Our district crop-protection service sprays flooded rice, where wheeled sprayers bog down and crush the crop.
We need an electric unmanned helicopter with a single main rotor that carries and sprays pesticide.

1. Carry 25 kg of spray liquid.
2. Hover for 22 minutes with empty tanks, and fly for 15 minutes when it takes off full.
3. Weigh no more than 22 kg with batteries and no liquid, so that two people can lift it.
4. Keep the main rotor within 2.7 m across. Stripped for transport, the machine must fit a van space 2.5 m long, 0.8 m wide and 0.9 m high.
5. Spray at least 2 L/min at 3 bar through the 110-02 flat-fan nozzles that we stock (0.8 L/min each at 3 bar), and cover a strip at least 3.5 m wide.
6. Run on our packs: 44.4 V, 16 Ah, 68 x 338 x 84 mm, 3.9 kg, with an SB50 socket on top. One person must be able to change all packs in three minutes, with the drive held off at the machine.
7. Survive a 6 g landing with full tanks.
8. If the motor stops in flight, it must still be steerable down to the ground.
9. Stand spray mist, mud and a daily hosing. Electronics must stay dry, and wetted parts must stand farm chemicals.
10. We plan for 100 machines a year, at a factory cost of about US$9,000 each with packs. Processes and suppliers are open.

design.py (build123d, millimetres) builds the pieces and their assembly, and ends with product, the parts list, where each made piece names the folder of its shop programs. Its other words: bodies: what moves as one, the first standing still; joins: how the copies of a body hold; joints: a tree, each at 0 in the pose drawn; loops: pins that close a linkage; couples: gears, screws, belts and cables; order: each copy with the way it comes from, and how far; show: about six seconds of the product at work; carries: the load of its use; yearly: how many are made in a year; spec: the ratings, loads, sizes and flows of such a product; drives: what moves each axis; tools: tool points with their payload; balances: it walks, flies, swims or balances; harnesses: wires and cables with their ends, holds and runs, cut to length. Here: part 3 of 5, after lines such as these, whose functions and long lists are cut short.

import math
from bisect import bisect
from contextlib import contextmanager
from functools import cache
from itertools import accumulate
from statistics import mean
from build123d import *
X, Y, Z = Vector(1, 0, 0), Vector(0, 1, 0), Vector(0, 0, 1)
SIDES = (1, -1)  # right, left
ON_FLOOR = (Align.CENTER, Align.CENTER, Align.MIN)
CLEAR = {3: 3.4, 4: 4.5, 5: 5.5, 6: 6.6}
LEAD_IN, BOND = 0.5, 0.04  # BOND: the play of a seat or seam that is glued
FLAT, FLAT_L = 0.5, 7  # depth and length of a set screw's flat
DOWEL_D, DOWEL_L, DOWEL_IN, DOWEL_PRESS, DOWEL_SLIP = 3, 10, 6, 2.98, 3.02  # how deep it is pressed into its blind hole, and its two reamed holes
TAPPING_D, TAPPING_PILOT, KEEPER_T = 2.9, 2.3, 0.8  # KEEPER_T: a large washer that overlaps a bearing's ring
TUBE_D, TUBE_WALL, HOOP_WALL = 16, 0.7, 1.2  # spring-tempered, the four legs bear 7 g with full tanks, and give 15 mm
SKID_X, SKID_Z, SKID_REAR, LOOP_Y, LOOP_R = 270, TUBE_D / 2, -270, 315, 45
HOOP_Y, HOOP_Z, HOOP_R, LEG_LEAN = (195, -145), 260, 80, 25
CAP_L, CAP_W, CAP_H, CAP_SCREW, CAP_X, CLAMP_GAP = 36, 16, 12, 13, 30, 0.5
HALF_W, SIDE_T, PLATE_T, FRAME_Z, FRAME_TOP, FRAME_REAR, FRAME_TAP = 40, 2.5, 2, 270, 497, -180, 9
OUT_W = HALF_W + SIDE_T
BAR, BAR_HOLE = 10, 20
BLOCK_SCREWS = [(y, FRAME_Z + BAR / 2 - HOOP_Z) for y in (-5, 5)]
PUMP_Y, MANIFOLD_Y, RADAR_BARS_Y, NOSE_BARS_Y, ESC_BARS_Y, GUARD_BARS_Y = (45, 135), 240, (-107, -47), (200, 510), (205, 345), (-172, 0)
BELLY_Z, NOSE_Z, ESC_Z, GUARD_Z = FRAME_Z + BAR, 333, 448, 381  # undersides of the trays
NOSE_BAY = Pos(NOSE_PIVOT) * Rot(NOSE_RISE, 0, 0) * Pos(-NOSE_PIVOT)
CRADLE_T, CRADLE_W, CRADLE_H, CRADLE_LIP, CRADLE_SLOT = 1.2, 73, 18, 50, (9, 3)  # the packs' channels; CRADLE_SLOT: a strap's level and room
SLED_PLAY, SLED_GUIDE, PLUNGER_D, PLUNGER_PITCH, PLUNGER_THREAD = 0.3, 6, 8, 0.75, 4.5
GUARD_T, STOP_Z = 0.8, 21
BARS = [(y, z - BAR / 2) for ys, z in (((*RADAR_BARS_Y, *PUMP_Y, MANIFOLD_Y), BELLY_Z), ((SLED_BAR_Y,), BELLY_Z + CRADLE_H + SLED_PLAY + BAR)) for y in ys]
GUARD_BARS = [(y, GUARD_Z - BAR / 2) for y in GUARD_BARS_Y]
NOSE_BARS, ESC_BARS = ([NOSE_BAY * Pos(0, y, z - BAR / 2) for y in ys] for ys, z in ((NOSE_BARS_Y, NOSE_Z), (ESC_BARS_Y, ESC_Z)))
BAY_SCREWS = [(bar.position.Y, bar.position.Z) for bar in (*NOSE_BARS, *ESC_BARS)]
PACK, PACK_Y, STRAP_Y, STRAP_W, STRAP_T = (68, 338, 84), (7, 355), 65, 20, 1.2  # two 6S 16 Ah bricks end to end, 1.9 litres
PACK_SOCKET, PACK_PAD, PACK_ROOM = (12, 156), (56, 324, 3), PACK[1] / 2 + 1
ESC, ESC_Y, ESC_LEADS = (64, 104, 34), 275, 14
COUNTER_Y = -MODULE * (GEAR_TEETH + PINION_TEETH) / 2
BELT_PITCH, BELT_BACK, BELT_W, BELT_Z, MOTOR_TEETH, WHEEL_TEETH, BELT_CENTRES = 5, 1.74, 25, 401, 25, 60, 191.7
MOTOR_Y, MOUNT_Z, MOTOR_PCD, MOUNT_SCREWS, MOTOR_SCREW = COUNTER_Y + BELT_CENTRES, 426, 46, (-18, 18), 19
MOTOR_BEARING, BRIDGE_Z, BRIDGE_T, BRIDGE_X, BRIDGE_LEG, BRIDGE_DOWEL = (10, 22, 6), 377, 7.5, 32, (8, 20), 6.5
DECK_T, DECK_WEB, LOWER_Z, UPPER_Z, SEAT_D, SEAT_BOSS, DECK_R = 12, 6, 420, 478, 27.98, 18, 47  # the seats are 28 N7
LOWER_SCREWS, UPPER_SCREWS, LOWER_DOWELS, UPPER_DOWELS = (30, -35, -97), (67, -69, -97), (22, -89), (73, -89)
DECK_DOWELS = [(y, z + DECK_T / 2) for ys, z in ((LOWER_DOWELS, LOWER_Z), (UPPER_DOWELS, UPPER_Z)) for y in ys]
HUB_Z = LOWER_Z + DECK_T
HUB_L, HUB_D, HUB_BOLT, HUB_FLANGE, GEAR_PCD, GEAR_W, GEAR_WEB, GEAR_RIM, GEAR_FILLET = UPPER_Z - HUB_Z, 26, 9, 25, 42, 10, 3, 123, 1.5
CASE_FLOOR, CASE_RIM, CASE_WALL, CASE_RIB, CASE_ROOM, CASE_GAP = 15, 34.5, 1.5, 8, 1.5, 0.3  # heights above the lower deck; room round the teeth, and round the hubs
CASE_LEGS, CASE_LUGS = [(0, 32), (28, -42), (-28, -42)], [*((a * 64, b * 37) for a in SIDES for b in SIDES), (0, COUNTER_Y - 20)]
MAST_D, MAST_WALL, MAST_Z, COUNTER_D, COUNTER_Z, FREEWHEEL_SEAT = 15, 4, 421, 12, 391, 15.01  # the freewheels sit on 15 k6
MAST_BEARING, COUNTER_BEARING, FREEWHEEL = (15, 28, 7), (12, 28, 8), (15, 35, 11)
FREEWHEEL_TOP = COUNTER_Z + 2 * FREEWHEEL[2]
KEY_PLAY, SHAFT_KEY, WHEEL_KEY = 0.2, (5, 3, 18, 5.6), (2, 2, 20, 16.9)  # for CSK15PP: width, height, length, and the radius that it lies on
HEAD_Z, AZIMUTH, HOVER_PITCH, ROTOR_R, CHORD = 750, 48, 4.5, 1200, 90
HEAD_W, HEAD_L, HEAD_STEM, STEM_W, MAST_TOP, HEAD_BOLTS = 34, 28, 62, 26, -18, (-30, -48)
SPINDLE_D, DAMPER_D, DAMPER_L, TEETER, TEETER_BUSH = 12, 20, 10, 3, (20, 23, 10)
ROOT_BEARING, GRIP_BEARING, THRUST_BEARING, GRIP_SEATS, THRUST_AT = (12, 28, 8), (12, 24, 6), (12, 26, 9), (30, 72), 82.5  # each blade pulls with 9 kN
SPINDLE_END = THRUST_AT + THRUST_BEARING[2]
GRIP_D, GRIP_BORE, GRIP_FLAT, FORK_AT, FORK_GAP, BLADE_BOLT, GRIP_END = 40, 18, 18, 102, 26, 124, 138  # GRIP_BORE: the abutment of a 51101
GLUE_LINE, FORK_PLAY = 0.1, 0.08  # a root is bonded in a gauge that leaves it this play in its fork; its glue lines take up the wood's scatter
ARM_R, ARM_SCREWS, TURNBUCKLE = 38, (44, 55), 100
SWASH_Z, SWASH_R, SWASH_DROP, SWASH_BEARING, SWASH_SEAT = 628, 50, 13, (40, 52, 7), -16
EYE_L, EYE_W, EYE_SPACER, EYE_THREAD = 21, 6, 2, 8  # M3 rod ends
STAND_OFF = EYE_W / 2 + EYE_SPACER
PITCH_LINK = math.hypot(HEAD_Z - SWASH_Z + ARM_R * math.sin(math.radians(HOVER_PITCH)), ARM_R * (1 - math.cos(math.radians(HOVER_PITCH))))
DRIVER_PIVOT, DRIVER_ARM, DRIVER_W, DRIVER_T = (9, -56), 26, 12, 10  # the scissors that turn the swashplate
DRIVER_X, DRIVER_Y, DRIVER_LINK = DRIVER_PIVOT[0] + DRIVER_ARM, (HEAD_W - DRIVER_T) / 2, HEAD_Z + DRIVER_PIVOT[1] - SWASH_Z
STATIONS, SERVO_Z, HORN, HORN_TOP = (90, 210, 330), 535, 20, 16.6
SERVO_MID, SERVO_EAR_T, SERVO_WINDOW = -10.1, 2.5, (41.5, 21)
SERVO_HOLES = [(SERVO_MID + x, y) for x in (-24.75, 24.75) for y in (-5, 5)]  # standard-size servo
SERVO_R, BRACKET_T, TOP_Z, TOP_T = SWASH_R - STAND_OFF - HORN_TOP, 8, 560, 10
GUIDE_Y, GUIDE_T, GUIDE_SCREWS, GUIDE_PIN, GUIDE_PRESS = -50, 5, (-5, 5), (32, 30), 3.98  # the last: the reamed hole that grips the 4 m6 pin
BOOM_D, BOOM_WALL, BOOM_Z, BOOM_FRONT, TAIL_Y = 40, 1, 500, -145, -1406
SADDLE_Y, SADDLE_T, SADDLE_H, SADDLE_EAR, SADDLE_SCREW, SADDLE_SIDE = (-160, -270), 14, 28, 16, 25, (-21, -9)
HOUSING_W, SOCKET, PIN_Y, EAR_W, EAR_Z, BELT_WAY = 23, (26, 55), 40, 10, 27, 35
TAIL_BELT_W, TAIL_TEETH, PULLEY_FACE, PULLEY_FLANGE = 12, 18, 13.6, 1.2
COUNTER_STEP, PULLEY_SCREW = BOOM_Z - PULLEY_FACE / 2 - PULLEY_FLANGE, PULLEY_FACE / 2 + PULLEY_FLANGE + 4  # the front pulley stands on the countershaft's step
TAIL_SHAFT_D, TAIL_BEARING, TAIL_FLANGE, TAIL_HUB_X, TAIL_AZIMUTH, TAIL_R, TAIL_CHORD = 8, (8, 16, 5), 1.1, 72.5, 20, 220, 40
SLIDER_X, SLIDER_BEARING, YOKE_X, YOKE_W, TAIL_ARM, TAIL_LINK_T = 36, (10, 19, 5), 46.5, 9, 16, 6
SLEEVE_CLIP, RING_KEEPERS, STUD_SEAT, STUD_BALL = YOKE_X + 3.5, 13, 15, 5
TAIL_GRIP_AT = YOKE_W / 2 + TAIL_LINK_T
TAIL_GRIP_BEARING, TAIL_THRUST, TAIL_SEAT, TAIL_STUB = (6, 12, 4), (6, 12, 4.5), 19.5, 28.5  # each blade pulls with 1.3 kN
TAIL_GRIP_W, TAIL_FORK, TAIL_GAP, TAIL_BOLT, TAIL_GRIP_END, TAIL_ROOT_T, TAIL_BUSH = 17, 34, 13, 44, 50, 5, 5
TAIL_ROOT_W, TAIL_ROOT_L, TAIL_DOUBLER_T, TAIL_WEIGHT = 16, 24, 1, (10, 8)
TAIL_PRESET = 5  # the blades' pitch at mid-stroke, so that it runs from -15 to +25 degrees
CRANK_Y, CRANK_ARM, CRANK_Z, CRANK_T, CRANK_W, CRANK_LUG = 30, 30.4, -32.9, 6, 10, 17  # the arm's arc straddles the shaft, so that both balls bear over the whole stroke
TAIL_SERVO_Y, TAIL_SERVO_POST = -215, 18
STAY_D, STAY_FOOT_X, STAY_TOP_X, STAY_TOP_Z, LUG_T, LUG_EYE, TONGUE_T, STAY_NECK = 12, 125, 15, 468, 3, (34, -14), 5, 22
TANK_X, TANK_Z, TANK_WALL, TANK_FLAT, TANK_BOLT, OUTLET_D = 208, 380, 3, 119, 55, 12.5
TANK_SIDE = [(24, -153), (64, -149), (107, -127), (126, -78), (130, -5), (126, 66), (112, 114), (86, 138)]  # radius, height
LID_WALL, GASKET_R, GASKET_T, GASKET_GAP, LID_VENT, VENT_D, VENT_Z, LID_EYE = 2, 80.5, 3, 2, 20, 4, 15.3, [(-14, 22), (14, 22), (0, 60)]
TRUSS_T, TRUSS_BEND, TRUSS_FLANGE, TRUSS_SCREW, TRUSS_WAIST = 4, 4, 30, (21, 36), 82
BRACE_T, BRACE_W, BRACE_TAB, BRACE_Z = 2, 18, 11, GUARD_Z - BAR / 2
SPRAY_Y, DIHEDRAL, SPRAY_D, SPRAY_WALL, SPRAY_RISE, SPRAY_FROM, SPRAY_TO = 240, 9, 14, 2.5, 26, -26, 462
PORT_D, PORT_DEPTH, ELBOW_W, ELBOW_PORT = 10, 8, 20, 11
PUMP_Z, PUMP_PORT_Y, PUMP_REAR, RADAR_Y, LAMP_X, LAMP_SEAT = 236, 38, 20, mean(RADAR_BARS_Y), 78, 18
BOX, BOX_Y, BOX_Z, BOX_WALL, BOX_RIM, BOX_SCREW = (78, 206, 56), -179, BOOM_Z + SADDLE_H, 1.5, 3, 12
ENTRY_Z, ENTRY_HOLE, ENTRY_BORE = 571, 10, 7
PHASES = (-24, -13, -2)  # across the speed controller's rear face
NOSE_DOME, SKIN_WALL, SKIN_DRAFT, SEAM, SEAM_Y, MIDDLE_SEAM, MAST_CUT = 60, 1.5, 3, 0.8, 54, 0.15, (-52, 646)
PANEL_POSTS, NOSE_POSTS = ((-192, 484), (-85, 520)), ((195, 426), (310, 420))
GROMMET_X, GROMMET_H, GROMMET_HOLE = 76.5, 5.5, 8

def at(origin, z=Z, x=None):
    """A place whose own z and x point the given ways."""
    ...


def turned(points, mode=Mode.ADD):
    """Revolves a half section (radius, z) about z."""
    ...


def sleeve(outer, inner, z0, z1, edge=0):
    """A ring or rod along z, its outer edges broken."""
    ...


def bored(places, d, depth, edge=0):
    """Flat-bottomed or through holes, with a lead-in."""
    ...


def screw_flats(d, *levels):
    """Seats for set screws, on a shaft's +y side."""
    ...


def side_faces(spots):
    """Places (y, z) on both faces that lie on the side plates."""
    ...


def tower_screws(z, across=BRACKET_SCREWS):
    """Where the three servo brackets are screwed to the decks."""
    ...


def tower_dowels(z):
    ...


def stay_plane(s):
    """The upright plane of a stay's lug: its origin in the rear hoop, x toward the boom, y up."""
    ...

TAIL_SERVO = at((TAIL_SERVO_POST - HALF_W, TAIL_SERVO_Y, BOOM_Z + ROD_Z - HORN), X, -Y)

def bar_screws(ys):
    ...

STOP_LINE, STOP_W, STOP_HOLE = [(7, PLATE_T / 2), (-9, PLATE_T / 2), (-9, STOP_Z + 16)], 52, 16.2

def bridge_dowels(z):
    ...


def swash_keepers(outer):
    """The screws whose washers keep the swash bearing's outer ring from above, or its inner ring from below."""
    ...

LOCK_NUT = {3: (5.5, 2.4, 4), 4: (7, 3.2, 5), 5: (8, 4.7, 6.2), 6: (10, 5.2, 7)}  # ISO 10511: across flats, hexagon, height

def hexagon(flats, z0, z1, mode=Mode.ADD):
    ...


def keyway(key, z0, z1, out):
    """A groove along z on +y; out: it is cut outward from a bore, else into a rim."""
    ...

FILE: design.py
def make_freewheel():
    with BuildPart() as clutch:
        sleeve(FREEWHEEL[1], FREEWHEEL[0], 0, FREEWHEEL[2], 0.3)
        keyway(SHAFT_KEY, 0, FREEWHEEL[2], True)
        keyway(WHEEL_KEY, 0, FREEWHEEL[2], False)
    return clutch.part


def make_lock_nut(d):
    flats, high, top = LOCK_NUT[d]
    with BuildPart() as nut:
        hexagon(flats, 0, high)
        sleeve(0.94 * flats, 0, high, top)
        Hole(d / 2)
    return nut.part


def make_ring(outer, inner, z0, z1, edge=0):
    """Washers, shims, pins, studs and inserts."""
    with BuildPart() as ring:
        sleeve(outer, inner, z0, z1, edge)
    return ring.part


def make_standoff(d, flats, length):
    with BuildPart() as post:
        hexagon(flats, 0, length)
        Hole(d / 2)
    return post.part


def race(size):
    """Where a ball bearing's rings part."""
    return size[0] + 0.32 * (size[1] - size[0])


def make_inner_ring(size):
    return make_ring(race(size), size[0], 0, size[2])


def make_outer_ring(size, flange=0):
    with BuildPart() as ring:
        sleeve(size[1], race(size) + 0.1, 0, size[2], 0.3)
        if flange:
            sleeve(size[1] + 2, size[1] - 1, size[2] - flange, size[2])
    return ring.part


def make_thrust_seat(size):
    """The loose-bored washer of a thrust bearing, with its balls."""
    return make_ring(size[1], size[0] + 0.4, 0, 0.7 * size[2])


def make_thrust_washer(size):
    return make_ring(size[1] - 0.4, size[0], 0.7 * size[2], size[2])


def make_ball(d, bore, width):
    with BuildPart() as ball:
        Sphere(d / 2)
        Box(d, d, width, mode=Mode.INTERSECT)
        Hole(bore / 2)
    return ball.part


def make_swash_socket():
    with BuildPart() as socket:
        sleeve(30, 0, -5, 5, 0.3)
        Sphere(12.53, mode=Mode.SUBTRACT)
    return socket.part


def make_rod_end():
    """The bore lies along z, the shank along x."""
    with BuildPart() as eye:
        sleeve(12, 0, -2.25, 2.25, 0.5)
        with Locations(at((5, 0, 0), X)):
            Cone(2.2, 3.25, 4, align=ON_FLOOR)
        with Locations(at((9, 0, 0), X)):
            Cylinder(3.25, EYE_L - 9, align=ON_FLOOR)
        bored([at((EYE_L, 0, 0), X)], 3, 10)
        Sphere(4, mode=Mode.SUBTRACT)
    return eye.part


def make_turnbuckle():
    """Its right-hand thread starts at z = 0; turning it sets a link's length without taking a ball off."""
    half = [(0, 0), (1.5, 0), (1.5, 14), (2.5, 16)]
    with BuildPart() as rod:
        turned([*half, *[(r, TURNBUCKLE - z) for r, z in half[::-1]]])
        hexagon(5.5, TURNBUCKLE / 2 - 4, TURNBUCKLE / 2 + 4)
    return rod.part


def make_ball_stud():
    with BuildPart() as stud:
        turned([(0, -5), (1.5, -5), (1.5, 0), (2.6, 0), (2.6, 1), (1.7, 1.6), (1.7, STUD_BALL), (0, STUD_BALL)])
        with Locations((0, 0, STUD_BALL)):
            Sphere(3)
        hexagon(2, STUD_BALL + 0.5, STUD_BALL + 3, Mode.SUBTRACT)
    return stud.part


def make_servo_case():
    """The ears' underside lies on z = 0, the output on the z axis."""
    with BuildPart() as case:
        with BuildSketch(Plane.XY.offset(-26.7)):
            with Locations((SERVO_MID, 0)):
                RectangleRounded(40.4, 20, 1.5)
        extrude(amount=36.7)
        with BuildSketch():
            with Locations((SERVO_MID, 0)):
                RectangleRounded(55.5, 19, 1.6)
            with Locations(*SERVO_HOLES):
                Circle(CLEAR[3] / 2, mode=Mode.SUBTRACT)
        extrude(amount=SERVO_EAR_T)
        sleeve(13, 0, 10, 11.6)
        bored([(0, 0, 11.6)], 6, 6)
    return case.part


def make_servo_horn():
    """The output spline with its metal horn and screw."""
    with BuildPart() as horn:
        turned([(0, 5.7), (2.95, 5.7), (2.95, 12.1), (6, 12.1), (6, HORN_TOP), (2.7, HORN_TOP), (2.2, HORN_TOP + 1.6), (0, HORN_TOP + 1.6)])
        with BuildSketch(Plane.XY.offset(HORN_TOP)):
            SlotCenterPoint((0, -HORN / 2), (0, 0), 7)
        extrude(amount=-4)
        bored([(0, -HORN, HORN_TOP)], 3, 4)
    return horn.part


def make_motor_stator():
    """Its mounting face lies on z = 0."""
    with BuildPart() as stator:
        turned([(5.05, -3), (12.45, -3), (12.45, 0), (32, 0), (32, 14), (27, 14), (27, 82), (5.05, 82)])
        bored([at(p.position, -Z) for p in PolarLocations(MOTOR_PCD / 2, 4, 45).locations], 4, 10)
    return stator.part


def make_motor_rotor():
    end = BRIDGE_Z + BRIDGE_T - MOTOR_BEARING[2] - MOUNT_Z - DECK_T
    with BuildPart() as rotor:
        turned([(0, end), (4.5, end), (5, end + LEAD_IN), (5, 82.1), (27.5, 82.1), (27.5, 15), (32, 15), (32, 86), (24, 93), (0, 93)])
        bored([Pos(0, 0, 93) * p for p in PolarLocations(17, 6).locations], 10, 12)  # cooling holes
        screw_flats(10, BELT_Z + MOTOR_SCREW - MOUNT_Z - DECK_T)
    return rotor.part


def pulley_radius(teeth):
    """Over the teeth of a 5GT pulley."""
    return teeth * BELT_PITCH / (2 * math.pi) - 0.572


def pulley_teeth(teeth, width):
    r = pulley_radius(teeth)
    with BuildSketch() as rim:
        Circle(r)
        with PolarLocations(r - 0.12 * BELT_PITCH, teeth):
            Circle(0.31 * BELT_PITCH, mode=Mode.SUBTRACT)
    extrude(rim.sketch, amount=width / 2, both=True)


def make_pulley(teeth, face, flange, hub, bore):
    """A flanged pulley, its teeth about z = 0, its hub above with two M4 set screws."""
    top = face / 2 + flange
    with BuildPart() as pulley:
        pulley_teeth(teeth, face)
        for z in (-top, face / 2):
            sleeve(2 * pulley_radius(teeth) + 4.5, 0, z, z + flange)
        sleeve(hub, 0, top, top + 7.5)
        Hole(bore / 2)
        bored([at(way * (hub / 2) + Z * (top + 4), way) for way in (X, Y)], 4, hub / 2 - 2.5)
    return pulley.part


def make_drive_wheel():
    """The freewheels lie keyed between its shoulder and a circlip."""
    half, low, high = BELT_W / 2 + 1.5, COUNTER_Z - BELT_Z, FREEWHEEL_TOP - BELT_Z
    with BuildPart() as wheel:
        pulley_teeth(WHEEL_TEETH, 2 * half)
        for s in SIDES:
            turned([(23, s * half), (42, s * half), (42, s * 2.5), (23, s * 2.5)], Mode.SUBTRACT)
        Hole(FREEWHEEL[1] / 2 - 2)
        bored([at((0, 0, -half), -Z)], FREEWHEEL[1] - 0.02, half + high, LEAD_IN)
        bored([(0, 0, low)], 37, 1.6)  # DIN 472 35 x 1.5
        keyway(WHEEL_KEY, -half, half, True)
        with PolarLocations(32.5, 6):
            Hole(7)
    return wheel.part


def make_motor_belt():  # only its back, without the teeth
    """Origin: the countershaft."""
    with BuildPart() as belt:
        for grow, mode in ((BELT_BACK, Mode.ADD), (0, Mode.SUBTRACT)):
            big, small = (pulley_radius(n) + grow for n in (WHEEL_TEETH, MOTOR_TEETH))
            sin = (big - small) / BELT_CENTRES
            cos = math.sqrt(1 - sin * sin)
            with BuildSketch():
                with BuildLine():
                    rear = ThreePointArc((big * cos, big * sin), (0, -big), (-big * cos, big * sin))
                    front = ThreePointArc((small * cos, BELT_CENTRES + small * sin), (0, BELT_CENTRES + small), (-small * cos, BELT_CENTRES + small * sin))
                    Line(rear @ 0, front @ 0)
                    Line(rear @ 1, front @ 1)
                make_face()
            extrude(amount=BELT_W / 2, both=True, mode=mode)
    return belt.part


def make_tail_belt():  # only its back, without the teeth
    """It makes a quarter turn in the boom. Origin: the front pulley."""
    r, run = pulley_radius(TAIL_TEETH) + BELT_BACK / 2, TAIL_Y - COUNTER_Y

    def section(s, t):
        middle = Vector(s * r * (1 - t), run * t, -s * r * t)
        return Face.make_rect(BELT_BACK, TAIL_BELT_W, Plane(middle, x_dir=X.rotate(Axis.Y, 90 * t), z_dir=Y))

    with BuildPart() as belt:
        revolve(section(1, 0), Axis.Z, 180)
        for s in SIDES:
            loft([section(s, k / 6) for k in range(7)])
        revolve(section(-1, 1), Axis((0, run, 0), X), 180)
    return belt.part


def case(size, radius):
    with BuildSketch() as plan:
        RectangleRounded(*size[:2], radius)
    extrude(plan.sketch, amount=size[2])


def make_battery():
    with BuildPart() as pack:
        case(PACK, 5)
        with Locations((*PACK_SOCKET, PACK[2])), GridLocations(18.5, 0, 2, 1):
            Box(17.5, 16.5, 30, mode=Mode.SUBTRACT)  # the two poles of an SB50 socket
        with Locations((*PACK_SOCKET, PACK[2] - 15)), GridLocations(18.5, 0, 2, 1):
            Box(7, 2, 10, align=ON_FLOOR)  # their contacts
    return pack.part


def make_strap():
    """Each half is looped through a slot of the channel's wall, and they close over the pack. Origin: under the channel."""
    top, low, inner = CRADLE_T + PACK_PAD[2] + PACK[2], CRADLE_SLOT[0] + CRADLE_SLOT[1] / 2, CRADLE_W / 2 - CRADLE_T - 0.1
    with BuildPart() as strap:
        with BuildSketch(Plane.XZ):
            half = [(PACK[0] / 2, top), (PACK[0] / 2, low - STRAP_T), (CRADLE_W / 2 + STRAP_T, low - STRAP_T), (CRADLE_W / 2 + STRAP_T, CRADLE_H + STRAP_T), (inner, CRADLE_H + 8), (inner, top + STRAP_T)]
            Polygon(*half, *[(-x, z) for x, z in half[::-1]], align=None)
            with Locations(*[(s * (inner + CRADLE_W / 2) / 2, (low + CRADLE_H) / 2) for s in SIDES]):
                Rectangle(CRADLE_W / 2 - inner, CRADLE_H - low, mode=Mode.SUBTRACT)
        extrude(amount=STRAP_W / 2, both=True)
    return strap.part


def make_sled_plunger():  # drawn locked; pulled and turned, its knob rests with the pin drawn in
    r, tip = PLUNGER_D / 2, -PLUNGER_THREAD - 5
    with BuildPart() as plunger:
        turned([(0, tip), (2, tip), (2.5, tip + LEAD_IN), (2.5, -PLUNGER_THREAD), (r, -PLUNGER_THREAD), (r, 0), (7.5, 0), (7.5, 9), (6, 13), (10.5, 18), (10.5, 21), (0, 21)])
    return plunger.part


def make_stop_button():  # its head is drawn as one with its body
    """Its collar lies on z = 0."""
    with BuildPart() as button:
        turned([(0, -28), (7.5, -28), (7.5, -9.5), (8, -9.5), (8, 0), (10, 0), (10, 5), (7, 5), (7, 13), (15, 15), (15, 27), (0, 27)])
        fillet(button.edges().filter_by(GeomType.CIRCLE).sort_by(Axis.Z)[-1], 7)
        with Locations((0, 0, -28)), GridLocations(8, 0, 2, 1):
            Box(0.5, 2.8, 12)  # solder tabs
    return button.part


def make_speed_controller():
    with BuildPart() as controller:
        case(ESC, 4)
        with Locations((0, 0, ESC[2])), GridLocations(7, 0, 8, 1):
            Box(4, ESC[1], 14, mode=Mode.SUBTRACT)  # cooling fins
        case((56, ESC_BARS_Y[1] - ESC_BARS_Y[0] + 14, 2), 4)
        bored([(x, y - ESC_Y, 2) for x, y in bar_screws(ESC_BARS_Y)], CLEAR[4], 2)
        bored([at((x, -ESC[1] / 2, ESC_LEADS), -Y) for x in PHASES], 8, 12)  # sockets for the motor's bullet plugs
    return controller.part


def make_box(size, sockets=()):
    with BuildPart() as box:
        case(size, 3)
        chamfer(box.edges().group_by(Axis.Z)[-1], 1)
        for _, x, y, width in sockets:
            with Locations((x, y, size[2])):
                Box(width, 5, 10, mode=Mode.SUBTRACT)
    return box.part


def make_aerial():
    with BuildPart() as aerial:
        Cylinder(30, 15, align=ON_FLOOR)
        fillet(aerial.edges().sort_by(Axis.Z)[-1], 9)
        fillet(aerial.edges().sort_by(Axis.Z)[0], 3)
    return aerial.part


def make_lamp():
    with BuildPart() as lamp:
        turned([(0, -8), (4, -8), (4, 0), (16, 0), (16, 8), (14, 8), (14, 24), (0, 24)])
        fillet(lamp.edges().filter_by(GeomType.CIRCLE).sort_by(Axis.Z)[-1], 12)
    return lamp.part


def make_grommet():
    low, high = (GROMMET_H - SKIN_WALL) / 2, (GROMMET_H + SKIN_WALL) / 2
    with BuildPart() as grommet:
        turned([(2.05, 0), (4.2, 0), (5.2, low), (GROMMET_HOLE / 2, low), (GROMMET_HOLE / 2, high), (6, high), (6, GROMMET_H), (2.05, GROMMET_H)])
    return grommet.part


def make_cable_grommet():
    lip, hole = BOX_WALL / 2, ENTRY_HOLE / 2
    half = [(hole, lip), (hole + 2, lip), (hole + 1.5, lip + 1.5), (ENTRY_BORE / 2, lip + 1.5)]
    with BuildPart() as grommet:
        turned([*half, *[(r, -z) for r, z in half[::-1]]])
    return grommet.part


def make_vent_valve():
    """Lets air in, and no liquid out. Its flange lies on z = 0."""
    r = VENT_D / 2 + 0.15
    with BuildPart() as valve:
        turned([(0.3, -9), (1, -9), (2.7, -LID_WALL), (r, -LID_WALL), (r, 0), (4, 0), (4, 1), (1, 1), (1, -4)])
    return valve.part


def make_tube_plug():
    with BuildPart() as plug:
        turned([(0, -12), (TUBE_D / 2 - TUBE_WALL, -12), (TUBE_D / 2 - TUBE_WALL, 0), (TUBE_D / 2, 0), (TUBE_D / 2, 2), (5, 5), (0, 5)])
    return plug.part


def make_pump():
    """Drawn at its own y, about its axis."""
    foot = FRAME_Z - PUMP_Z
    with BuildPart() as pump:
        with BuildSketch(Plane.XZ.offset(-PUMP_REAR)):
            RectangleRounded(30, 50, 6)
        extrude(amount=-36)
        with Locations(at((0, PUMP_REAR + 34, 0), Y)):
            Cylinder(28, 20, align=ON_FLOOR)
            Cylinder(23, 72, align=ON_FLOOR)
        with Locations((0, sum(PUMP_Y) / 2, foot - 2)):
            Box(54, PUMP_Y[1] - PUMP_Y[0] + 14, 4)
        with Locations((0, sum(PUMP_Y) / 2, foot - 9)):
            Box(22, 60, 12)
        bored([(x, y, foot) for x, y in bar_screws(PUMP_Y)], CLEAR[4], 4)
        ports = [at((0, PUMP_REAR, 0), -Y), at((15, PUMP_PORT_Y, 0), X)]
        bored(ports, PORT_D, PORT_DEPTH)
        bored(ports[:1], 7, 23)
        bored(ports[1:], 6, 15)
    return pump.part


def make_strainer():
    """Screws into the pump, and takes a hose from each tank."""
    with BuildPart() as strainer:
        turned([(0, -7), (5, -7), (5, 0), (9, 0), (9, 5), (15, 7), (15, 30), (9, 32), (9, 48), (0, 48)])
        with Locations(at((0, 0, 40), X)):
            Cylinder(7, 50)
            Cylinder(2.5, 50, mode=Mode.SUBTRACT)
        bored([at((0, 0, -7), -Z)], 6, 51)
    return strainer.part


def make_flow_meter():
    with BuildPart() as meter:
        turned([(2.5, -7), (5, -7), (5, 0), (7.5, 0), (7.5, 12), (14, 12), (14, 32), (7, 32), (7, 46), (2.5, 46)])
    return meter.part


def make_fitting():
    with BuildPart() as fitting:
        turned([(0, -7), (PORT_D / 2, -7), (PORT_D / 2, 0), (6.8, 0), (6.8, 16), (5, 16), (5, 18), (6.5, 18), (6.5, 20), (0, 20)])
        hexagon(14, 0, 7)
        Hole(2.5)
    return fitting.part


def make_tank_outlet():
    """A bulkhead elbow; its flange lies on z = 0 and its hose leaves along x."""
    with BuildPart() as outlet:
        turned([(0, 12), (6, 12), (6, 0), (15, 0), (15, -4), (8, -6), (8, -36), (0, -36)])
        with Locations(at((0, 0, -28), X)):
            Cylinder(7, 24, align=ON_FLOOR)
        bored([(0, 0, 12)], 7, 44)
        bored([at((24, 0, -28), X)], 5, 24)
    return outlet.part


def make_nozzle_body():
    """With its drip-stop diaphragm at the side; it sprays along z."""
    with BuildPart() as body:
        turned([(0, -7), (5, -7), (5, 0), (9, 0), (9, 28), (7, 28), (7, 32), (8, 33), (8, 35), (7, 36), (0, 36)])
        with Locations(at((0, 0, 15), X)):
            Cylinder(8, 18, align=ON_FLOOR)
        bored([(0, 0, 36)], 4, 43)
    return body.part


def make_nozzle_cap():
    with BuildPart() as cap:
        turned([(7, 28), (10.5, 28), (10.5, 40), (6, 42), (4, 49), (0.6, 49), (0.6, 44), (2, 42), (2, 36), (7, 36), (8, 35), (8, 33), (7, 32)])
        with Locations((0, 0, 49)):
            Box(1, 12, 4, mode=Mode.SUBTRACT)  # the fan's slit
    return cap.part


# ---------------------------------------------------------------- where each copy sits, in the order of assembly
# Every screw in a metal thread without a lock nut takes threadlocker, which the joins leave out

PLACES, BODIES, JOINS, JOINTS, LOOPS, ORDER = {}, {"frame": []}, [], [], [], [[]]


def way_of(place, local=Z):
    return [round(v, 6) for v in (place * Pos(local)).position - place.position]


def spot(place, *local):
    return [round(v, 4) for v in (place * Pos(*local or (0, 0, 0))).position]


def copy(piece, place, body="frame"):
    PLACES.setdefault(piece, []).append(place)
    BODIES.setdefault(body, []).append(name := f"{piece}-{len(PLACES[piece])}")
    return name


def step(names, way=None, travel=40, **how):
    ORDER[-1].append({"put": list(names), **({"from": list(way), "travel": travel} if way is not None else {}), **how})


def put(piece, place, way=None, travel=40, body="frame", join=None, **how):
    """Places one copy and fits it; join: (the other copy, the kind of join)."""
    step([name := copy(piece, place, body)], way, travel, **how)
    if join:
        JOINS.append([name, *join])
    return name


def drive_in(piece, places, body="frame", travel=25, join=None):
    """Fasteners and fittings, each along its own z."""
    return [put(piece, place, way_of(place), travel, body, join) for place in places]


@contextmanager
def group(name, way=None, travel=40, **how):
    """What is built on the bench, and then fitted as one."""
    ORDER.append([])
    yield
    steps = ORDER.pop()
    ORDER[-1].append({"group": name, "steps": steps})
    step(["@" + name], way, travel, **how)


def bearing(name, place, housing, outer_body, inner_body, side=1, travel=20, fit="press"):
    """Fits a bearing into its housing, and gives its inner ring."""
    outer, inner = copy(f"{name} outer", place, outer_body), copy(f"{name} inner", place, inner_body)
    step([outer, inner], way_of(place, Z * side), travel)
    JOINS.append([outer, housing, fit])
    return inner


def pushed_through(shaft, *rings):
    JOINS.extend([ring, shaft, "press"] for ring in rings)  # in truth a push fit (h6) between shoulders, so that the shaft pulls out


def joint(name, kind, on, moves, place, **more):
    JOINTS.append({"name": name, "type": kind, "on": on, "moves": moves, "at": spot(place), "axis": way_of(place), **more})


def rod_end(place, link, carrier, piece="Rod end", ball=None):
    """Screws a rod end on to its link; its ball belongs to the body that it is bolted to."""
    step([copy(piece, place, link), copy(f"{piece} ball", ball or place, carrier)], way_of(place, -X), 12)


def dowels(places, seat):
    """Presses pins into the blind holes of a copy."""
    drive_in("Dowel", [p * Pos(0, 0, -DOWEL_IN) for p in places], travel=14, join=(seat, "press"))


def keepers(places, body):
    drive_in("Large washer M3", places, body, 6)
    drive_in("Button screw M3x6", [p * Pos(0, 0, KEEPER_T) for p in places], body, 10)


def ball_spacer(place, carrier):
    put("Ball spacer", place * Pos(0, 0, -STAND_OFF), way_of(place), 10, carrier)


def ball_screw(place, carrier, length=16):
    drive_in(f"Screw M3x{length}", [place * Pos(0, 0, EYE_W / 2)], carrier, length + 2)


def set_screws(place, bore, z, body):
    """A pulley's two; the one along y sits on the shaft's flat."""
    drive_in("Set screw M4x5", [place * at(way * (bore / 2 + 5 - sunk) + Z * z, way) for way, sunk in ((X, 0), (Y, FLAT))], body, 8)


def bond_root(kind, root, wing, body, thick, doubler_t):
    """Glues a doubler and a bush on each face of a blade's root, and gives the last bush."""
    for s in SIDES:
        face = root * at((0, s * (thick / 2 + GLUE_LINE), 0), Y * s, Z)
        plate = put(f"{kind} doubler", face, way_of(face), 25, body, (wing, "glue"))
        bush = put(f"{kind} bush", face * Pos(0, 0, doubler_t), way_of(face), 25, body, (plate, "glue"))
    return bush


def tube_cap(place, tube, seat):
    """Closes a clamp on a landing-gear tube; place is the seat's."""
    cap = place * Rot(180, 0, 0)
    put("Tube cap", cap, way_of(cap), 20, join=(tube, "clamp"))
    JOINS.append([seat, tube, "clamp"])
    drive_in("Screw M4x20", [cap * Pos(0, s * CAP_SCREW, CAP_H) for s in SIDES])

def servo(place, name, sweep):
    step([copy("Servo case", place), copy("Servo horn", place, name)], way_of(place), 35)
    drive_in("Screw M3x10", [place * Pos(x, y, SERVO_EAR_T) for x, y in SERVO_HOLES], travel=10)
    joint(name, "hinge", "frame", name, place, range=sweep)


ROTOR = Rot(0, 0, AZIMUTH)
COUNTER = Pos(0, COUNTER_Y, 0) * Rot(0, 0, -90)
TAIL = Pos(0, TAIL_Y, BOOM_Z)
PITCH_RING = TAIL * Pos(SLIDER_X, 0, 0) * Rot(math.degrees(math.asin((CRANK_Y - CRANK_ARM) / (STUD_SEAT + STUD_BALL))), 0, 0)
SERVOS = {name: Rot(0, 0, a) * at((SERVO_R, -HORN, SERVO_Z), X, Z) for name, a in zip(("front servo", "left servo", "right servo"), STATIONS)}
TOE_X, TOE_Z = SKID_X - 2 * LOOP_R * math.sin(math.radians(LEG_LEAN)), SKID_Z + 2 * LOOP_R * math.cos(math.radians(LEG_LEAN))
ARM_SADDLES = {s: Pos(s * TOE_X, SPRAY_Y, TOE_Z) * Rot(0, -s * DIHEDRAL, 0) * Rot(0, 0, -90 * s) for s in SIDES}
SPRAY_ARMS = {s: ARM_SADDLES[s] * at((0, 0, SPRAY_RISE), Y, -Z) for s in SIDES}
OUTLETS = {s: at((s * TANK_X, 0, TANK_Z + TANK_SIDE[0][1] - 1.5), Z, X * -s) for s in SIDES}
MANIFOLD = Pos(0, MANIFOLD_Y, FRAME_Z)
STRAINER, METER = at((0, PUMP_REAR, PUMP_Z), -Y, X), at((15, PUMP_PORT_Y, PUMP_Z), X, Z)
LAMP = at((LAMP_X, HOOP_Y[1], HOOP_Z), -Y, X)
CRADLES = [Pos(0, PACK_Y[0], BELLY_Z), NOSE_BAY * Pos(0, PACK_Y[1], NOSE_Z)]
CONTROLLER = NOSE_BAY * Pos(0, ESC_Y, ESC_Z + PLATE_T)
PACKS = [place * Pos(0, 0, CRADLE_T + PACK_PAD[2]) for place in CRADLES]
STOP_BRACKET = Pos(0, GUARD_BARS_Y[0], GUARD_Z + GUARD_T)
STOP_BUTTON = STOP_BRACKET * at((0, STOP_LINE[1][0] - PLATE_T / 2, STOP_Z), -Y, X)


def build_gearbox():
    joint("main rotor", "hinge", "frame", "rotor", at((0, 0, UPPER_Z), -Z))
    joint("countershaft", "hinge", "frame", "countershaft", COUNTER * Pos(0, 0, UPPER_Z))
    seats = (("Mast bearing", 0, MAST_BEARING, "rotor"), ("Countershaft bearing", COUNTER_Y, COUNTER_BEARING, "countershaft"))
    lower = put("Lower deck", Pos(0, 0, LOWER_Z))
    for name, y, size, body in seats:
        bearing(name, Pos(0, y, HUB_Z - size[2]), lower, "frame", body)
    put("Gear case", Pos(0, 0, HUB_Z), Z, 20)
    drive_in("Screw M3x25", [Pos(x, y, HUB_Z + CASE_FLOOR + CASE_WALL) for x, y in CASE_LEGS], travel=45)
    with group("main gear", Z, 50):
        put("Gear hub", ROTOR * Pos(0, 0, HUB_Z), body="rotor")
        put("Main gear", Pos(0, 0, HUB_Z + HUB_FLANGE + GEAR_WEB / 2), Z, 40, "rotor")
        drive_in("Screw M4x8", [ROTOR * Pos(0, 0, HUB_Z + HUB_FLANGE + GEAR_WEB) * p for p in PolarLocations(GEAR_PCD / 2, 6, 30).locations], "rotor")
    pinion = put("Pinion", COUNTER * Pos(0, 0, HUB_Z), Z, 50, "countershaft")
    put("Gear cover", Pos(0, 0, HUB_Z + CASE_RIM), Z, 20)  # over 15 g of adhesive gear grease
    drive_in("Tapping screw", [Pos(x, y, HUB_Z + CASE_RIM + CASE_WALL) for x, y in CASE_LUGS], travel=12)
    with group("servo tower", Z, 30):
        upper = put("Upper deck", Pos(0, 0, UPPER_Z))
        for name, y, _, body in seats:
            bearing(name, Pos(0, y, UPPER_Z), upper, "frame", body, -1)
        for (name, place), foot, head in zip(SERVOS.items(), tower_dowels(UPPER_Z + DECK_T), tower_dowels(TOP_Z)):
            with group(f"{name} bracket", Z, 20):
                dowels([foot * Rot(180, 0, 0), head], put("Servo bracket", place))
        drive_in("Screw M3x14", [p * Rot(180, 0, 0) for p in tower_screws(UPPER_Z + DECK_T - DECK_WEB)])
        for name, place in SERVOS.items():
            servo(place, name, [-32, 32])
        top = put("Top block", Pos(0, 0, TOP_Z), Z, 20)
        drive_in("Screw M3x14", tower_screws(TOP_Z + DECK_WEB))
        bearing("Mast bearing", Pos(0, 0, TOP_Z + TOP_T - MAST_BEARING[2]), top, "frame", "rotor")
    with group("countershaft", -Z, 130):
        shaft = put("Countershaft", COUNTER, body="countershaft")
        put("Shaft key", COUNTER, way_of(COUNTER, Y), 10, "countershaft")
        with group("drive wheel", Z, 130):
            wheel = put("Drive wheel", COUNTER * Pos(0, 0, BELT_Z), body="countershaft")
            put("Wheel key", COUNTER, -Z, 30, "countershaft", (wheel, "glue"))
            for k in (1, 0):
                clutch = put("Freewheel", COUNTER * Pos(0, 0, COUNTER_Z + k * FREEWHEEL[2]), -Z, 30, "countershaft", (wheel, "press"))
                JOINS.append([clutch, shaft, "press"])  # drawn locked, as under power; it lets the rotors overrun a stopped motor
            put("Wheel circlip", COUNTER * Pos(0, 0, COUNTER_Z - 1.5), -Z, 10, "countershaft", (wheel, "snap"))
        put("Freewheel spacer", COUNTER * Pos(0, 0, FREEWHEEL_TOP), Z, 110, "countershaft")
    drive_in("Spring pin", [COUNTER * at((0, 0, HUB_Z + HUB_BOLT), Y)], "countershaft", join=(pinion, "press"))
    JOINS.append(["Spring pin-1", shaft, "press"])  # drawn as fitted; free, it is 4.4 across
    pushed_through(shaft, "Countershaft bearing inner-1", "Countershaft bearing inner-2")
    put("Tail pulley", COUNTER * Pos(0, 0, BOOM_Z), Z, 30, "countershaft")
    set_screws(COUNTER * Pos(0, 0, BOOM_Z), 8, PULLEY_SCREW, "countershaft")


def build_mast():
    """Once the dowels have lined up its three bearings."""
    pushed_through(put("Mast", ROTOR, Z, 160, "rotor"), *(f"Mast bearing inner-{k}" for k in (1, 2, 3)))
    drive_in("Screw M5x35", [ROTOR * at((HUB_D / 2, 0, HUB_Z + HUB_BOLT), X)], "rotor", 38)
    drive_in("Lock nut M5", [ROTOR * at((-HUB_D / 2, 0, HUB_Z + HUB_BOLT), -X, Y)], "rotor", 12)
    collar = ROTOR * Pos(0, 0, TOP_Z + TOP_T)
    put("Mast collar", collar, Z, 170, "rotor")
    drive_in("Set screw M4x5", [collar * at((MAST_D / 2 + 5, 0, 5.5), X)], "rotor", 8)


def build_side(s):
    """A side plate with its tank brackets, their brace, and its canopy posts."""
    with group("right side" if s > 0 else "left side", X * s, 60):
        put("Side plate", Pos(HALF_W if s > 0 else -OUT_W, 0, 0))
        for end in SIDES:
            bracket = at((s * OUT_W, end * TANK_FLAT, TANK_Z), Y * end, X * s)
            put("Tank bracket", bracket, X * s, 20)
            bolts = [bracket * at((-SIDE_T, b * TRUSS_SCREW[1], TRUSS_SCREW[0]), -X) for b in SIDES]
            drive_in("Button screw M4x14", bolts)
            drive_in("Lock nut M4", [p * at((0, 0, -SIDE_T - TRUSS_T), -Z) for p in bolts], travel=12)
        brace = at((s * OUT_W, 0, BRACE_Z), Z, X * s)
        put("Tank brace", brace, Z, 90)
        bolts = [brace * at((TRUSS_WAIST, end * (TANK_FLAT - BRACE_T), 0), Y * -end) for end in SIDES]
        drive_in("Button screw M4x14", bolts)
        drive_in("Lock nut M4", [p * at((0, 0, -BRACE_T - TRUSS_T), -Z) for p in bolts], travel=12)
        for y, z in (*PANEL_POSTS, *NOSE_POSTS):
            put("Canopy post", at((s * OUT_W, y, z), X * s), X * s, 10)
            drive_in("Button screw M4x10", [at((s * HALF_W, y, z), X * -s)])
        if s < 0:
            for x, y in SERVO_HOLES:
                put("Servo standoff", TAIL_SERVO * Pos(x, y, -TAIL_SERVO_POST), X, 10)
                drive_in("Screw M3x10", [TAIL_SERVO * at((x, y, -TAIL_SERVO_POST - SIDE_T), -Z)])
            servo(TAIL_SERVO, "tail servo", [-19, 19])


def frame_screws(spots, sides=SIDES):
    for s in sides:
        step([copy("Button screw M4x10", at((s * OUT_W, y, z), X * s)) for y, z in spots], X * s, 12)


def build_frame():
    decks = [(y, LOWER_Z + DECK_T / 2) for y in LOWER_SCREWS] + [(y, UPPER_Z + DECK_T / 2) for y in UPPER_SCREWS]
    for deck, spots in (("Lower deck-1", DECK_DOWELS[:2]), ("Upper deck-1", DECK_DOWELS[2:])):
        dowels(side_faces(spots), deck)
    for s in SIDES:
        build_side(s)
        frame_screws(decks, [s])
    build_mast()
    build_swashplate()
    motor = Pos(0, MOTOR_Y, MOUNT_Z + DECK_T)
    joint("motor", "hinge", "frame", "motor", motor)
    with group("power unit", Z, 90):
        put("Motor mount", Pos(0, MOTOR_Y, MOUNT_Z))
        step([copy("Motor stator", motor), copy("Motor rotor", motor, "motor")], Z, 60)
        drive_in("Screw M4x20", [motor * p * at((0, 0, -DECK_T), -Z) for p in PolarLocations(MOTOR_PCD / 2, 4, 45).locations])
        put("Motor pulley", Pos(0, MOTOR_Y, BELT_Z), -Z, 45, "motor", ("Motor rotor-1", "glue"))
        set_screws(Pos(0, MOTOR_Y, BELT_Z), 10, MOTOR_SCREW, "motor")
    frame_screws([(MOTOR_Y + y, MOUNT_Z + DECK_T / 2) for y in MOUNT_SCREWS])
    put("Motor belt", Pos(0, COUNTER_Y, BELT_Z), in_place="wound")  # endless: slipped over both pulleys from below, with the motor slid back
    below = Pos(0, MOTOR_Y, BRIDGE_Z)
    with group("motor bridge", -Z, 60):
        bridge = put("Motor bridge", below)
        dowels([below * p for p in bridge_dowels(MOUNT_Z - BRIDGE_Z)], bridge)
        pushed_through("Motor rotor-1", bearing("Motor bearing", below * Pos(0, 0, BRIDGE_T - MOTOR_BEARING[2]), bridge, "frame", "motor"))
    drive_in("Screw M4x60", [below * at((s * BRIDGE_X, 0, 0), -Z) for s in SIDES], travel=62)
    with group("nose tray", way_of(NOSE_BAY, Y), 350):
        put("Nose tray", CRADLES[1])
        for place in NOSE_BARS:
            put("Frame bar", place, way_of(place, -Z), 15)
        drive_in("Wafer screw", [NOSE_BAY * Pos(x, y, NOSE_Z + CRADLE_T) for x, y in bar_screws(NOSE_BARS_Y)], travel=12)
    drive_in("Frame bar", ESC_BARS)
    for y, z in BARS:
        put("Frame bar", Pos(0, y, z), -Z, 60)
    frame_screws([*BAY_SCREWS, *BARS])
    for y in HOOP_Y:
        put("Hoop block", Pos(0, y, HOOP_Z), -Z, 20)
    frame_screws([(y + dy, HOOP_Z + dz) for y in HOOP_Y for dy, dz in BLOCK_SCREWS])
    for y in SADDLE_Y:
        put("Boom saddle", Pos(0, y, BOOM_Z), Z, 40)
    frame_screws([(y, BOOM_Z + dz) for y in SADDLE_Y for dz in SADDLE_SIDE])


def build_belt_guard():
    with group("belt guard", -Y, 280):
        put("Belt guard", Pos(0, 0, GUARD_Z))
        put("Stop bracket", STOP_BRACKET, Z, 15)
        for (y, z), over in zip(GUARD_BARS, (PLATE_T, 0)):
            put("Frame bar", Pos(0, y, z), -Z, 15)
            drive_in("Button screw M4x8", [Pos(s * BAR_HOLE, y, GUARD_Z + GUARD_T + over) for s in SIDES], travel=12)
        drive_in("Stop button", [STOP_BUTTON], travel=40)
        drive_in("Panel nut M16", [STOP_BUTTON * at((0, 0, -PLATE_T), -Z)], travel=34)
    frame_screws(GUARD_BARS[:1])
    drive_in("Screw M4x12", [at((s * (OUT_W + BRACE_T), *GUARD_BARS[1]), X * s) for s in SIDES])  # they also hold the tank braces


def build_landing_gear():
    with group("landing gear", -Z, 40):  # TIG-welded in a jig, then hardened and tempered as one
        hoops = [put("Hoop", Pos(0, HOOP_Y[0], HOOP_Z))]
        places = [Pos(s * SKID_X, 0, SKID_Z) * Rot(0, -s * LEG_LEAN, 0) for s in SIDES]
        skids = [put("Skid", p, join=(hoops[0], "weld"), path=[[0, 12, 0], [30 * v for v in way_of(p, -Z)]]) for p in places]
        hoops.append(put("Hoop", Pos(0, HOOP_Y[1], HOOP_Z), -Y, 140))
        JOINS.extend([skid, hoops[1], "weld"] for skid in skids)
        for s in SIDES:
            put("Stay lug", stay_plane(s), way_of(stay_plane(s), Vector(LUG_EYE).normalized()), 15, join=(hoops[1], "weld"))
    for k, y in enumerate(HOOP_Y):
        for s in SIDES:
            tube_cap(Pos(s * CAP_X, y, HOOP_Z), hoops[k], f"Hoop block-{k + 1}")
    for s, skid in zip(SIDES, skids):
        drive_in("Tube plug", [at((s * SKID_X, SKID_REAR, SKID_Z), -Y)], join=(skid, "press"))  # its ribs are drawn as squeezed to the bore
    tube_cap(LAMP, hoops[1], put("Lamp holder", LAMP, -Y, 20))
    drive_in("Status lamp", [LAMP * Pos(0, 0, LAMP_SEAT)])


def build_swashplate():
    centre = ROTOR * Pos(0, 0, SWASH_Z)
    joint("collective", "slide", "rotor", "swash ball", centre, range=[-5, 5])
    joint("cyclic", "ball", "swash ball", "turning ring", centre, range={"tilt": [-8, 8], "lean": [-8, 8], "turn": [-1, 1]})
    joint("swash bearing", "hinge", "turning ring", "fixed ring", centre * Pos(0, 0, -SWASH_DROP))
    with group("swashplate", Z, 130):
        fixed = put("Swash fixed ring", Pos(0, 0, SWASH_Z), body="fixed ring")
        drive_in("Guide pin", [at((0, -GUIDE_PIN[0], SWASH_Z - SWASH_DROP), -Y)], "fixed ring", join=(fixed, "press"))
        inner = bearing("Swash bearing", centre * Pos(0, 0, SWASH_SEAT), fixed, "fixed ring", "turning ring", fit="glue")
        keepers([Pos(0, 0, SWASH_Z) * p for p in swash_keepers(True)], "fixed ring")
        ring = put("Swash turning ring", centre, Z, 20, "turning ring", (inner, "glue"))
        keepers([centre * p for p in swash_keepers(False)], "turning ring")
        bearing("Swash ball", centre, ring, "turning ring", "swash ball", fit="glue")
    guide = at((0, GUIDE_Y, TOP_Z + TOP_T / 2), -Y, X)
    put("Swash guide", guide, -Y, 16)
    drive_in("Screw M3x10", [guide * Pos(x, 0, GUIDE_T) for x in GUIDE_SCREWS], travel=14)
    # The guide pin also slides along its own axis, by up to 2.3 mm at full tilt
    LOOPS.append({"type": "slot", "between": ["frame", "fixed ring"], "at": [0, GUIDE_Y - GUIDE_T / 2, SWASH_Z - SWASH_DROP], "axis": [0, 1, 0], "along": [0, 0, 1]})
    for name, angle in zip(SERVOS, STATIONS):
        link = name.replace("servo", "link")
        low, high = (Rot(0, 0, angle) * at((SWASH_R, 0, z), X, way) for z, way in ((SERVO_Z, Z), (SWASH_Z - SWASH_DROP, -Z)))
        ball_spacer(low, name)
        ball_spacer(high, "fixed ring")
        with group(link, way_of(low), 15):
            put("Link rod", high * at((EYE_L - EYE_THREAD, 0, 0), -X), body=link)
            for eye in (low, high):
                put("Lock nut", eye * at((EYE_L, 0, 0), X), way_of(eye, -X), 12, link)
            rod_end(low, link, name)
            rod_end(high, link, "fixed ring")
        ball_screw(low, name, 12)
        ball_screw(high, "fixed ring")
        joint(link, "ball", name, link, low)
        LOOPS.append({"type": "ball", "between": [link, "fixed ring"], "at": spot(high), "axis": way_of(high)})


GRIPS = [ROTOR * Rot(0, 0, a) * at((0, 0, HEAD_Z), X, -Y) * Rot(0, 0, -HOVER_PITCH) for a in (0, 180)]


def build_head():
    head = ROTOR * Pos(0, 0, HEAD_Z)
    hinge = head * at((0, 0, 0), Y, X)
    with group("rotor head", Z, 60):
        block = put("Head block", head, body="rotor")
        drive_in("Teeter bush", [head * at((0, s * HEAD_W / 2, 0), Y * s) for s in SIDES], "rotor", join=(block, "press"))
        drive_in("Trunnion", [hinge], "spindle", 40)
        dampers = drive_in("Damper", [p * Pos(0, 0, HEAD_L - DAMPER_L) for p in GRIPS], "rotor", join=(block, "press"))
        spindle = put("Spindle", GRIPS[0], way_of(GRIPS[0]), 130, "spindle")
        drive_in("Set screw M4x5", [hinge * at((0, 0, s * (SPINDLE_D / 2 + 5)), Z * s) for s in SIDES], "spindle", 14)  # they keep the spindle centred
        joint("teeter", "hinge", "rotor", "spindle", hinge, range=[-TEETER, TEETER], holds_by=[dampers[0], spindle])
        for k, place in enumerate(GRIPS, 1):
            body, out = f"grip {k}", way_of(place)
            joint(f"blade pitch {k}", "hinge", "spindle", body, place * at((0, 0, GRIP_SEATS[0]), -Z), range=[-15, 15])
            put("Grip spacer", place * Pos(0, 0, HEAD_L), out, 70, "spindle")
            with group(body, out, 70):
                grip = put("Blade grip", place, body=body)
                for name, z in (("Grip bearing", GRIP_SEATS[1]), ("Root bearing", GRIP_SEATS[0])):
                    pushed_through(spindle, bearing(name, place * Pos(0, 0, z), grip, body, "spindle", -1, 60, "glue"))
                step([copy("Thrust bearing seat", place * Pos(0, 0, THRUST_AT), body), copy("Thrust bearing washer", place * Pos(0, 0, THRUST_AT), "spindle")], out, 70)
                put("Pitch arm", place, way_of(place, X), 15, body)
                drive_in("Screw M4x12", [place * at((GRIP_FLAT + 6, 0, z), X) for z in ARM_SCREWS], body)
            drive_in("Large washer M8", [place * Pos(0, 0, SPINDLE_END)], "spindle", 65)
            drive_in("Screw M8x16", [place * Pos(0, 0, SPINDLE_END + 2)], "spindle", 75)
    drive_in("Screw M5x35", [head * at((STEM_W / 2, 0, z), X) for z in HEAD_BOLTS], "rotor", 38)
    drive_in("Lock nut M5", [head * at((-STEM_W / 2, 0, z), -X, Y) for z in HEAD_BOLTS], "rotor", 12)
    for k in (1, 2):
        build_driver(k, head * Rot(0, 0, 180 * k))
    for k, place in enumerate(GRIPS, 1):
        build_pitch_link(k, place * at((ARM_R, 0, 0), -Z), ROTOR * Rot(0, 0, 180 * k) * at((0, ARM_R, SWASH_Z), Y, Z))


def build_driver(k, head):
    arm, link = f"driver arm {k}", f"driver link {k}"
    pivot, elbow = (head * at((x, HEAD_W / 2, DRIVER_PIVOT[1]), Y, X) for x in (DRIVER_PIVOT[0], DRIVER_X))
    hang, ball = (head * at((DRIVER_X, DRIVER_Y, z), Y, way) for z, way in ((DRIVER_PIVOT[1], -Z), (SWASH_Z - HEAD_Z, Z)))
    ball_spacer(ball, "turning ring")
    with group(f"driver {k}", way_of(ball), 15):
        put("Driver link", hang, body=link)
        drive_in("Link stud", [ball * at((EYE_L - EYE_THREAD, 0, 0), -X)], link, 12)
        rod_end(ball, link, "turning ring")
        drive_in("Driver arm", [pivot * Pos(DRIVER_ARM / 2, 0, DRIVER_W / 2)], arm, 10)
        drive_in("Shoulder screw 4x12", [elbow * Pos(0, 0, DRIVER_W)], link)
    drive_in("Shoulder screw 4x12", [pivot * Pos(0, 0, DRIVER_W)], "rotor")
    put("Screw M3x14", ball * Pos(0, 0, EYE_W / 2), body="turning ring", path=[[15 * v for v in way_of(ball)], [0, 0, 14], [40 * v for v in way_of(ball)]])
    joint(arm, "hinge", "rotor", arm, pivot * Pos(0, 0, DRIVER_W / 2))
    joint(link, "hinge", arm, link, elbow * Pos(0, 0, DRIVER_W / 2))
    LOOPS.append({"type": "ball", "between": [link, "turning ring"], "at": spot(ball), "axis": way_of(ball)})


def build_pitch_link(k, upper, lower):
    """A ball at each end; its turnbuckle sets the blade's track."""
    link = f"pitch link {k}"
    top = at(upper.position, way_of(upper), lower.position - upper.position)
    foot = top * at((PITCH_LINK, 0, 0), Y, -X)
    ball_spacer(lower, "turning ring")
    ball_spacer(upper, f"grip {k}")
    with group(link, (Vector(way_of(lower)) + Vector(way_of(upper))).normalized(), 20):
        put("Turnbuckle", top * at(((PITCH_LINK + TURNBUCKLE) / 2, 0, 0), -X), body=link)
        for eye, ball, carrier, nut, piece in ((foot, lower, "turning ring", "Lock nut", "Rod end"), (top, upper, f"grip {k}", "Left-hand nut", "Left-hand rod end")):
            put(nut, eye * at((EYE_L, 0, 0), X), way_of(eye, -X), 12, link)
            rod_end(eye, link, carrier, piece, ball)
    ball_screw(lower, "turning ring")
    ball_screw(upper, f"grip {k}")
    joint(link, "ball", f"grip {k}", link, top)
    LOOPS.append({"type": "ball", "between": [link, "turning ring"], "at": spot(lower), "axis": way_of(lower)})


def build_tail_rotor():
    """On the tail shaft; its own z is the machine's x."""
    shaft = TAIL * Rot(TAIL_AZIMUTH, 0, 0) * at((0, 0, 0), X, Z)
    hubs = [TAIL * Pos(TAIL_HUB_X, 0, 0) * Rot(TAIL_AZIMUTH + a, 0, 0) for a in (0, 180)]
    face = HOUSING_W + TAIL_FLANGE
    joint("tail rotor", "hinge", "frame", "tail rotor", shaft)
    joint("tail slider", "slide", "tail rotor", "tail slider", shaft * Pos(0, 0, SLIDER_X), range=[-5.5, 5.5])
    joint("pitch ring", "hinge", "tail slider", "pitch ring", shaft * Pos(0, 0, SLIDER_X))
    right, left = (TAIL * at((s * (face - TAIL_BEARING[2]), 0, 0), X * s) for s in SIDES)
    put("Tail pulley", shaft, Z, 45, "tail rotor")
    put("Tail belt", Pos(0, COUNTER_Y, BOOM_Z), in_place="threaded")
    with group("tail shaft", X, 55):  # the right bearing goes on to the collar on the bench
        axle = put("Tail shaft", shaft, body="tail rotor")
        pushed_through(axle, bearing("Tail bearing", right, "Tail housing-1", "frame", "tail rotor", -1, 55, "glue"))
    pushed_through(axle, bearing("Tail bearing", left, "Tail housing-1", "frame", "tail rotor", fit="glue"))  # with the shaft's right end on the anvil
    set_screws(shaft, TAIL_SHAFT_D, PULLEY_SCREW, "tail rotor")
    drive_in("Washer M4", [shaft * at((0, 0, -face), -Z)], "tail rotor", 5)
    drive_in("Button screw M4x8", [shaft * at((0, 0, -face - 0.8), -Z)], "tail rotor", 12)
    with group("pitch slider", X, 55):
        ring_at = PITCH_RING * at((0, 0, 0), X, -Z)
        ring = put("Pitch ring", ring_at, body="pitch ring")
        inner = bearing("Slider bearing", ring_at * Pos(0, 0, -SLIDER_BEARING[2] / 2), ring, "pitch ring", "tail slider", fit="glue")
        keepers([ring_at * Pos(0, s * RING_KEEPERS, SLIDER_BEARING[2] / 2) for s in SIDES], "pitch ring")
        slider = put("Pitch sleeve", shaft, -X, 25, "tail slider", (inner, "glue"))
        put("Pitch yoke", shaft * Pos(0, 0, YOKE_X), X, 20, "tail slider", (slider, "glue"))
        put("Sleeve circlip", shaft * Pos(0, 0, SLEEVE_CLIP), X, 8, "tail slider", (slider, "snap"))
    with group("tail head", X, 25):
        hub = put("Tail hub", hubs[0], body="tail rotor")
        for k, place in enumerate(hubs, 1):
            body, out = f"tail grip {k}", way_of(place)
            joint(f"tail pitch {k}", "hinge", "tail rotor", body, place * Pos(0, 0, TAIL_SEAT), range=[-20, 20])
            with group(body, out, 25):
                grip = put("Tail grip", place * Rot(0, 0, -TAIL_PRESET), body=body)
                for z, side in ((TAIL_GRIP_AT, -1), (TAIL_SEAT, 1)):
                    pushed_through(hub, bearing("Tail grip bearing", place * Pos(0, 0, z), grip, body, "tail rotor", side, 35, "glue"))
                thrust = place * Pos(0, 0, TAIL_STUB - TAIL_THRUST[2])
                put("Tail shim", thrust, out, 30, body)
                step([copy("Tail thrust seat", thrust, body), copy("Tail thrust washer", thrust, "tail rotor")], out, 30)
            drive_in("Washer M4", [place * Pos(0, 0, TAIL_STUB)], "tail rotor")
            drive_in("Screw M4x8", [place * Pos(0, 0, TAIL_STUB + 0.8)], "tail rotor", 32)
    drive_in("Set screw M4x5", [hubs[0] * at((0, s * (TAIL_SHAFT_D / 2 + 5 - sunk), 0), Y * s) for s, sunk in zip(SIDES, (0, FLAT))], "tail rotor", 8)
    for k, place in enumerate(hubs, 1):
        link, body, length = f"tail link {k}", f"tail grip {k}", TAIL_HUB_X - YOKE_X
        middle = place * Pos(-length / 2, TAIL_ARM, TAIL_GRIP_AT - TAIL_LINK_T / 2)
        put("Tail link", middle, way_of(place, Y), 15, link)
        drive_in("Shoulder screw 4x6", [middle * Pos(-length / 2, 0, TAIL_LINK_T / 2)], "tail slider", 15)
        drive_in("Shoulder screw 4x6", [middle * at((length / 2, 0, -TAIL_LINK_T / 2), -Z)], body, 15)
        joint(link, "hinge", "tail slider", link, middle * Pos(-length / 2, 0, 0))
        LOOPS.append({"between": [link, body], "at": spot(middle, length / 2, 0, 0), "axis": way_of(place)})
        root = place * Rot(0, 0, -TAIL_PRESET) * at((0, 0, TAIL_BOLT), Z, -Y)
        with group(f"tail blade {k}", way_of(place), 25):
            wing = put("Tail blade", root, body=body)
            bond_root("Tail", root, wing, body, TAIL_ROOT_T, TAIL_DOUBLER_T)
        cheeks = [root * at((0, s * TAIL_GRIP_W / 2, 0), Y * s) for s in (-1, 1)]
        drive_in("Tail weight", cheeks, body, 10)
        drive_in("Screw M3x40", [cheeks[0] * Pos(0, 0, TAIL_WEIGHT[1])], body, 42)
        drive_in("Lock nut M3", [cheeks[1] * Pos(0, 0, TAIL_WEIGHT[1])], body, 10)
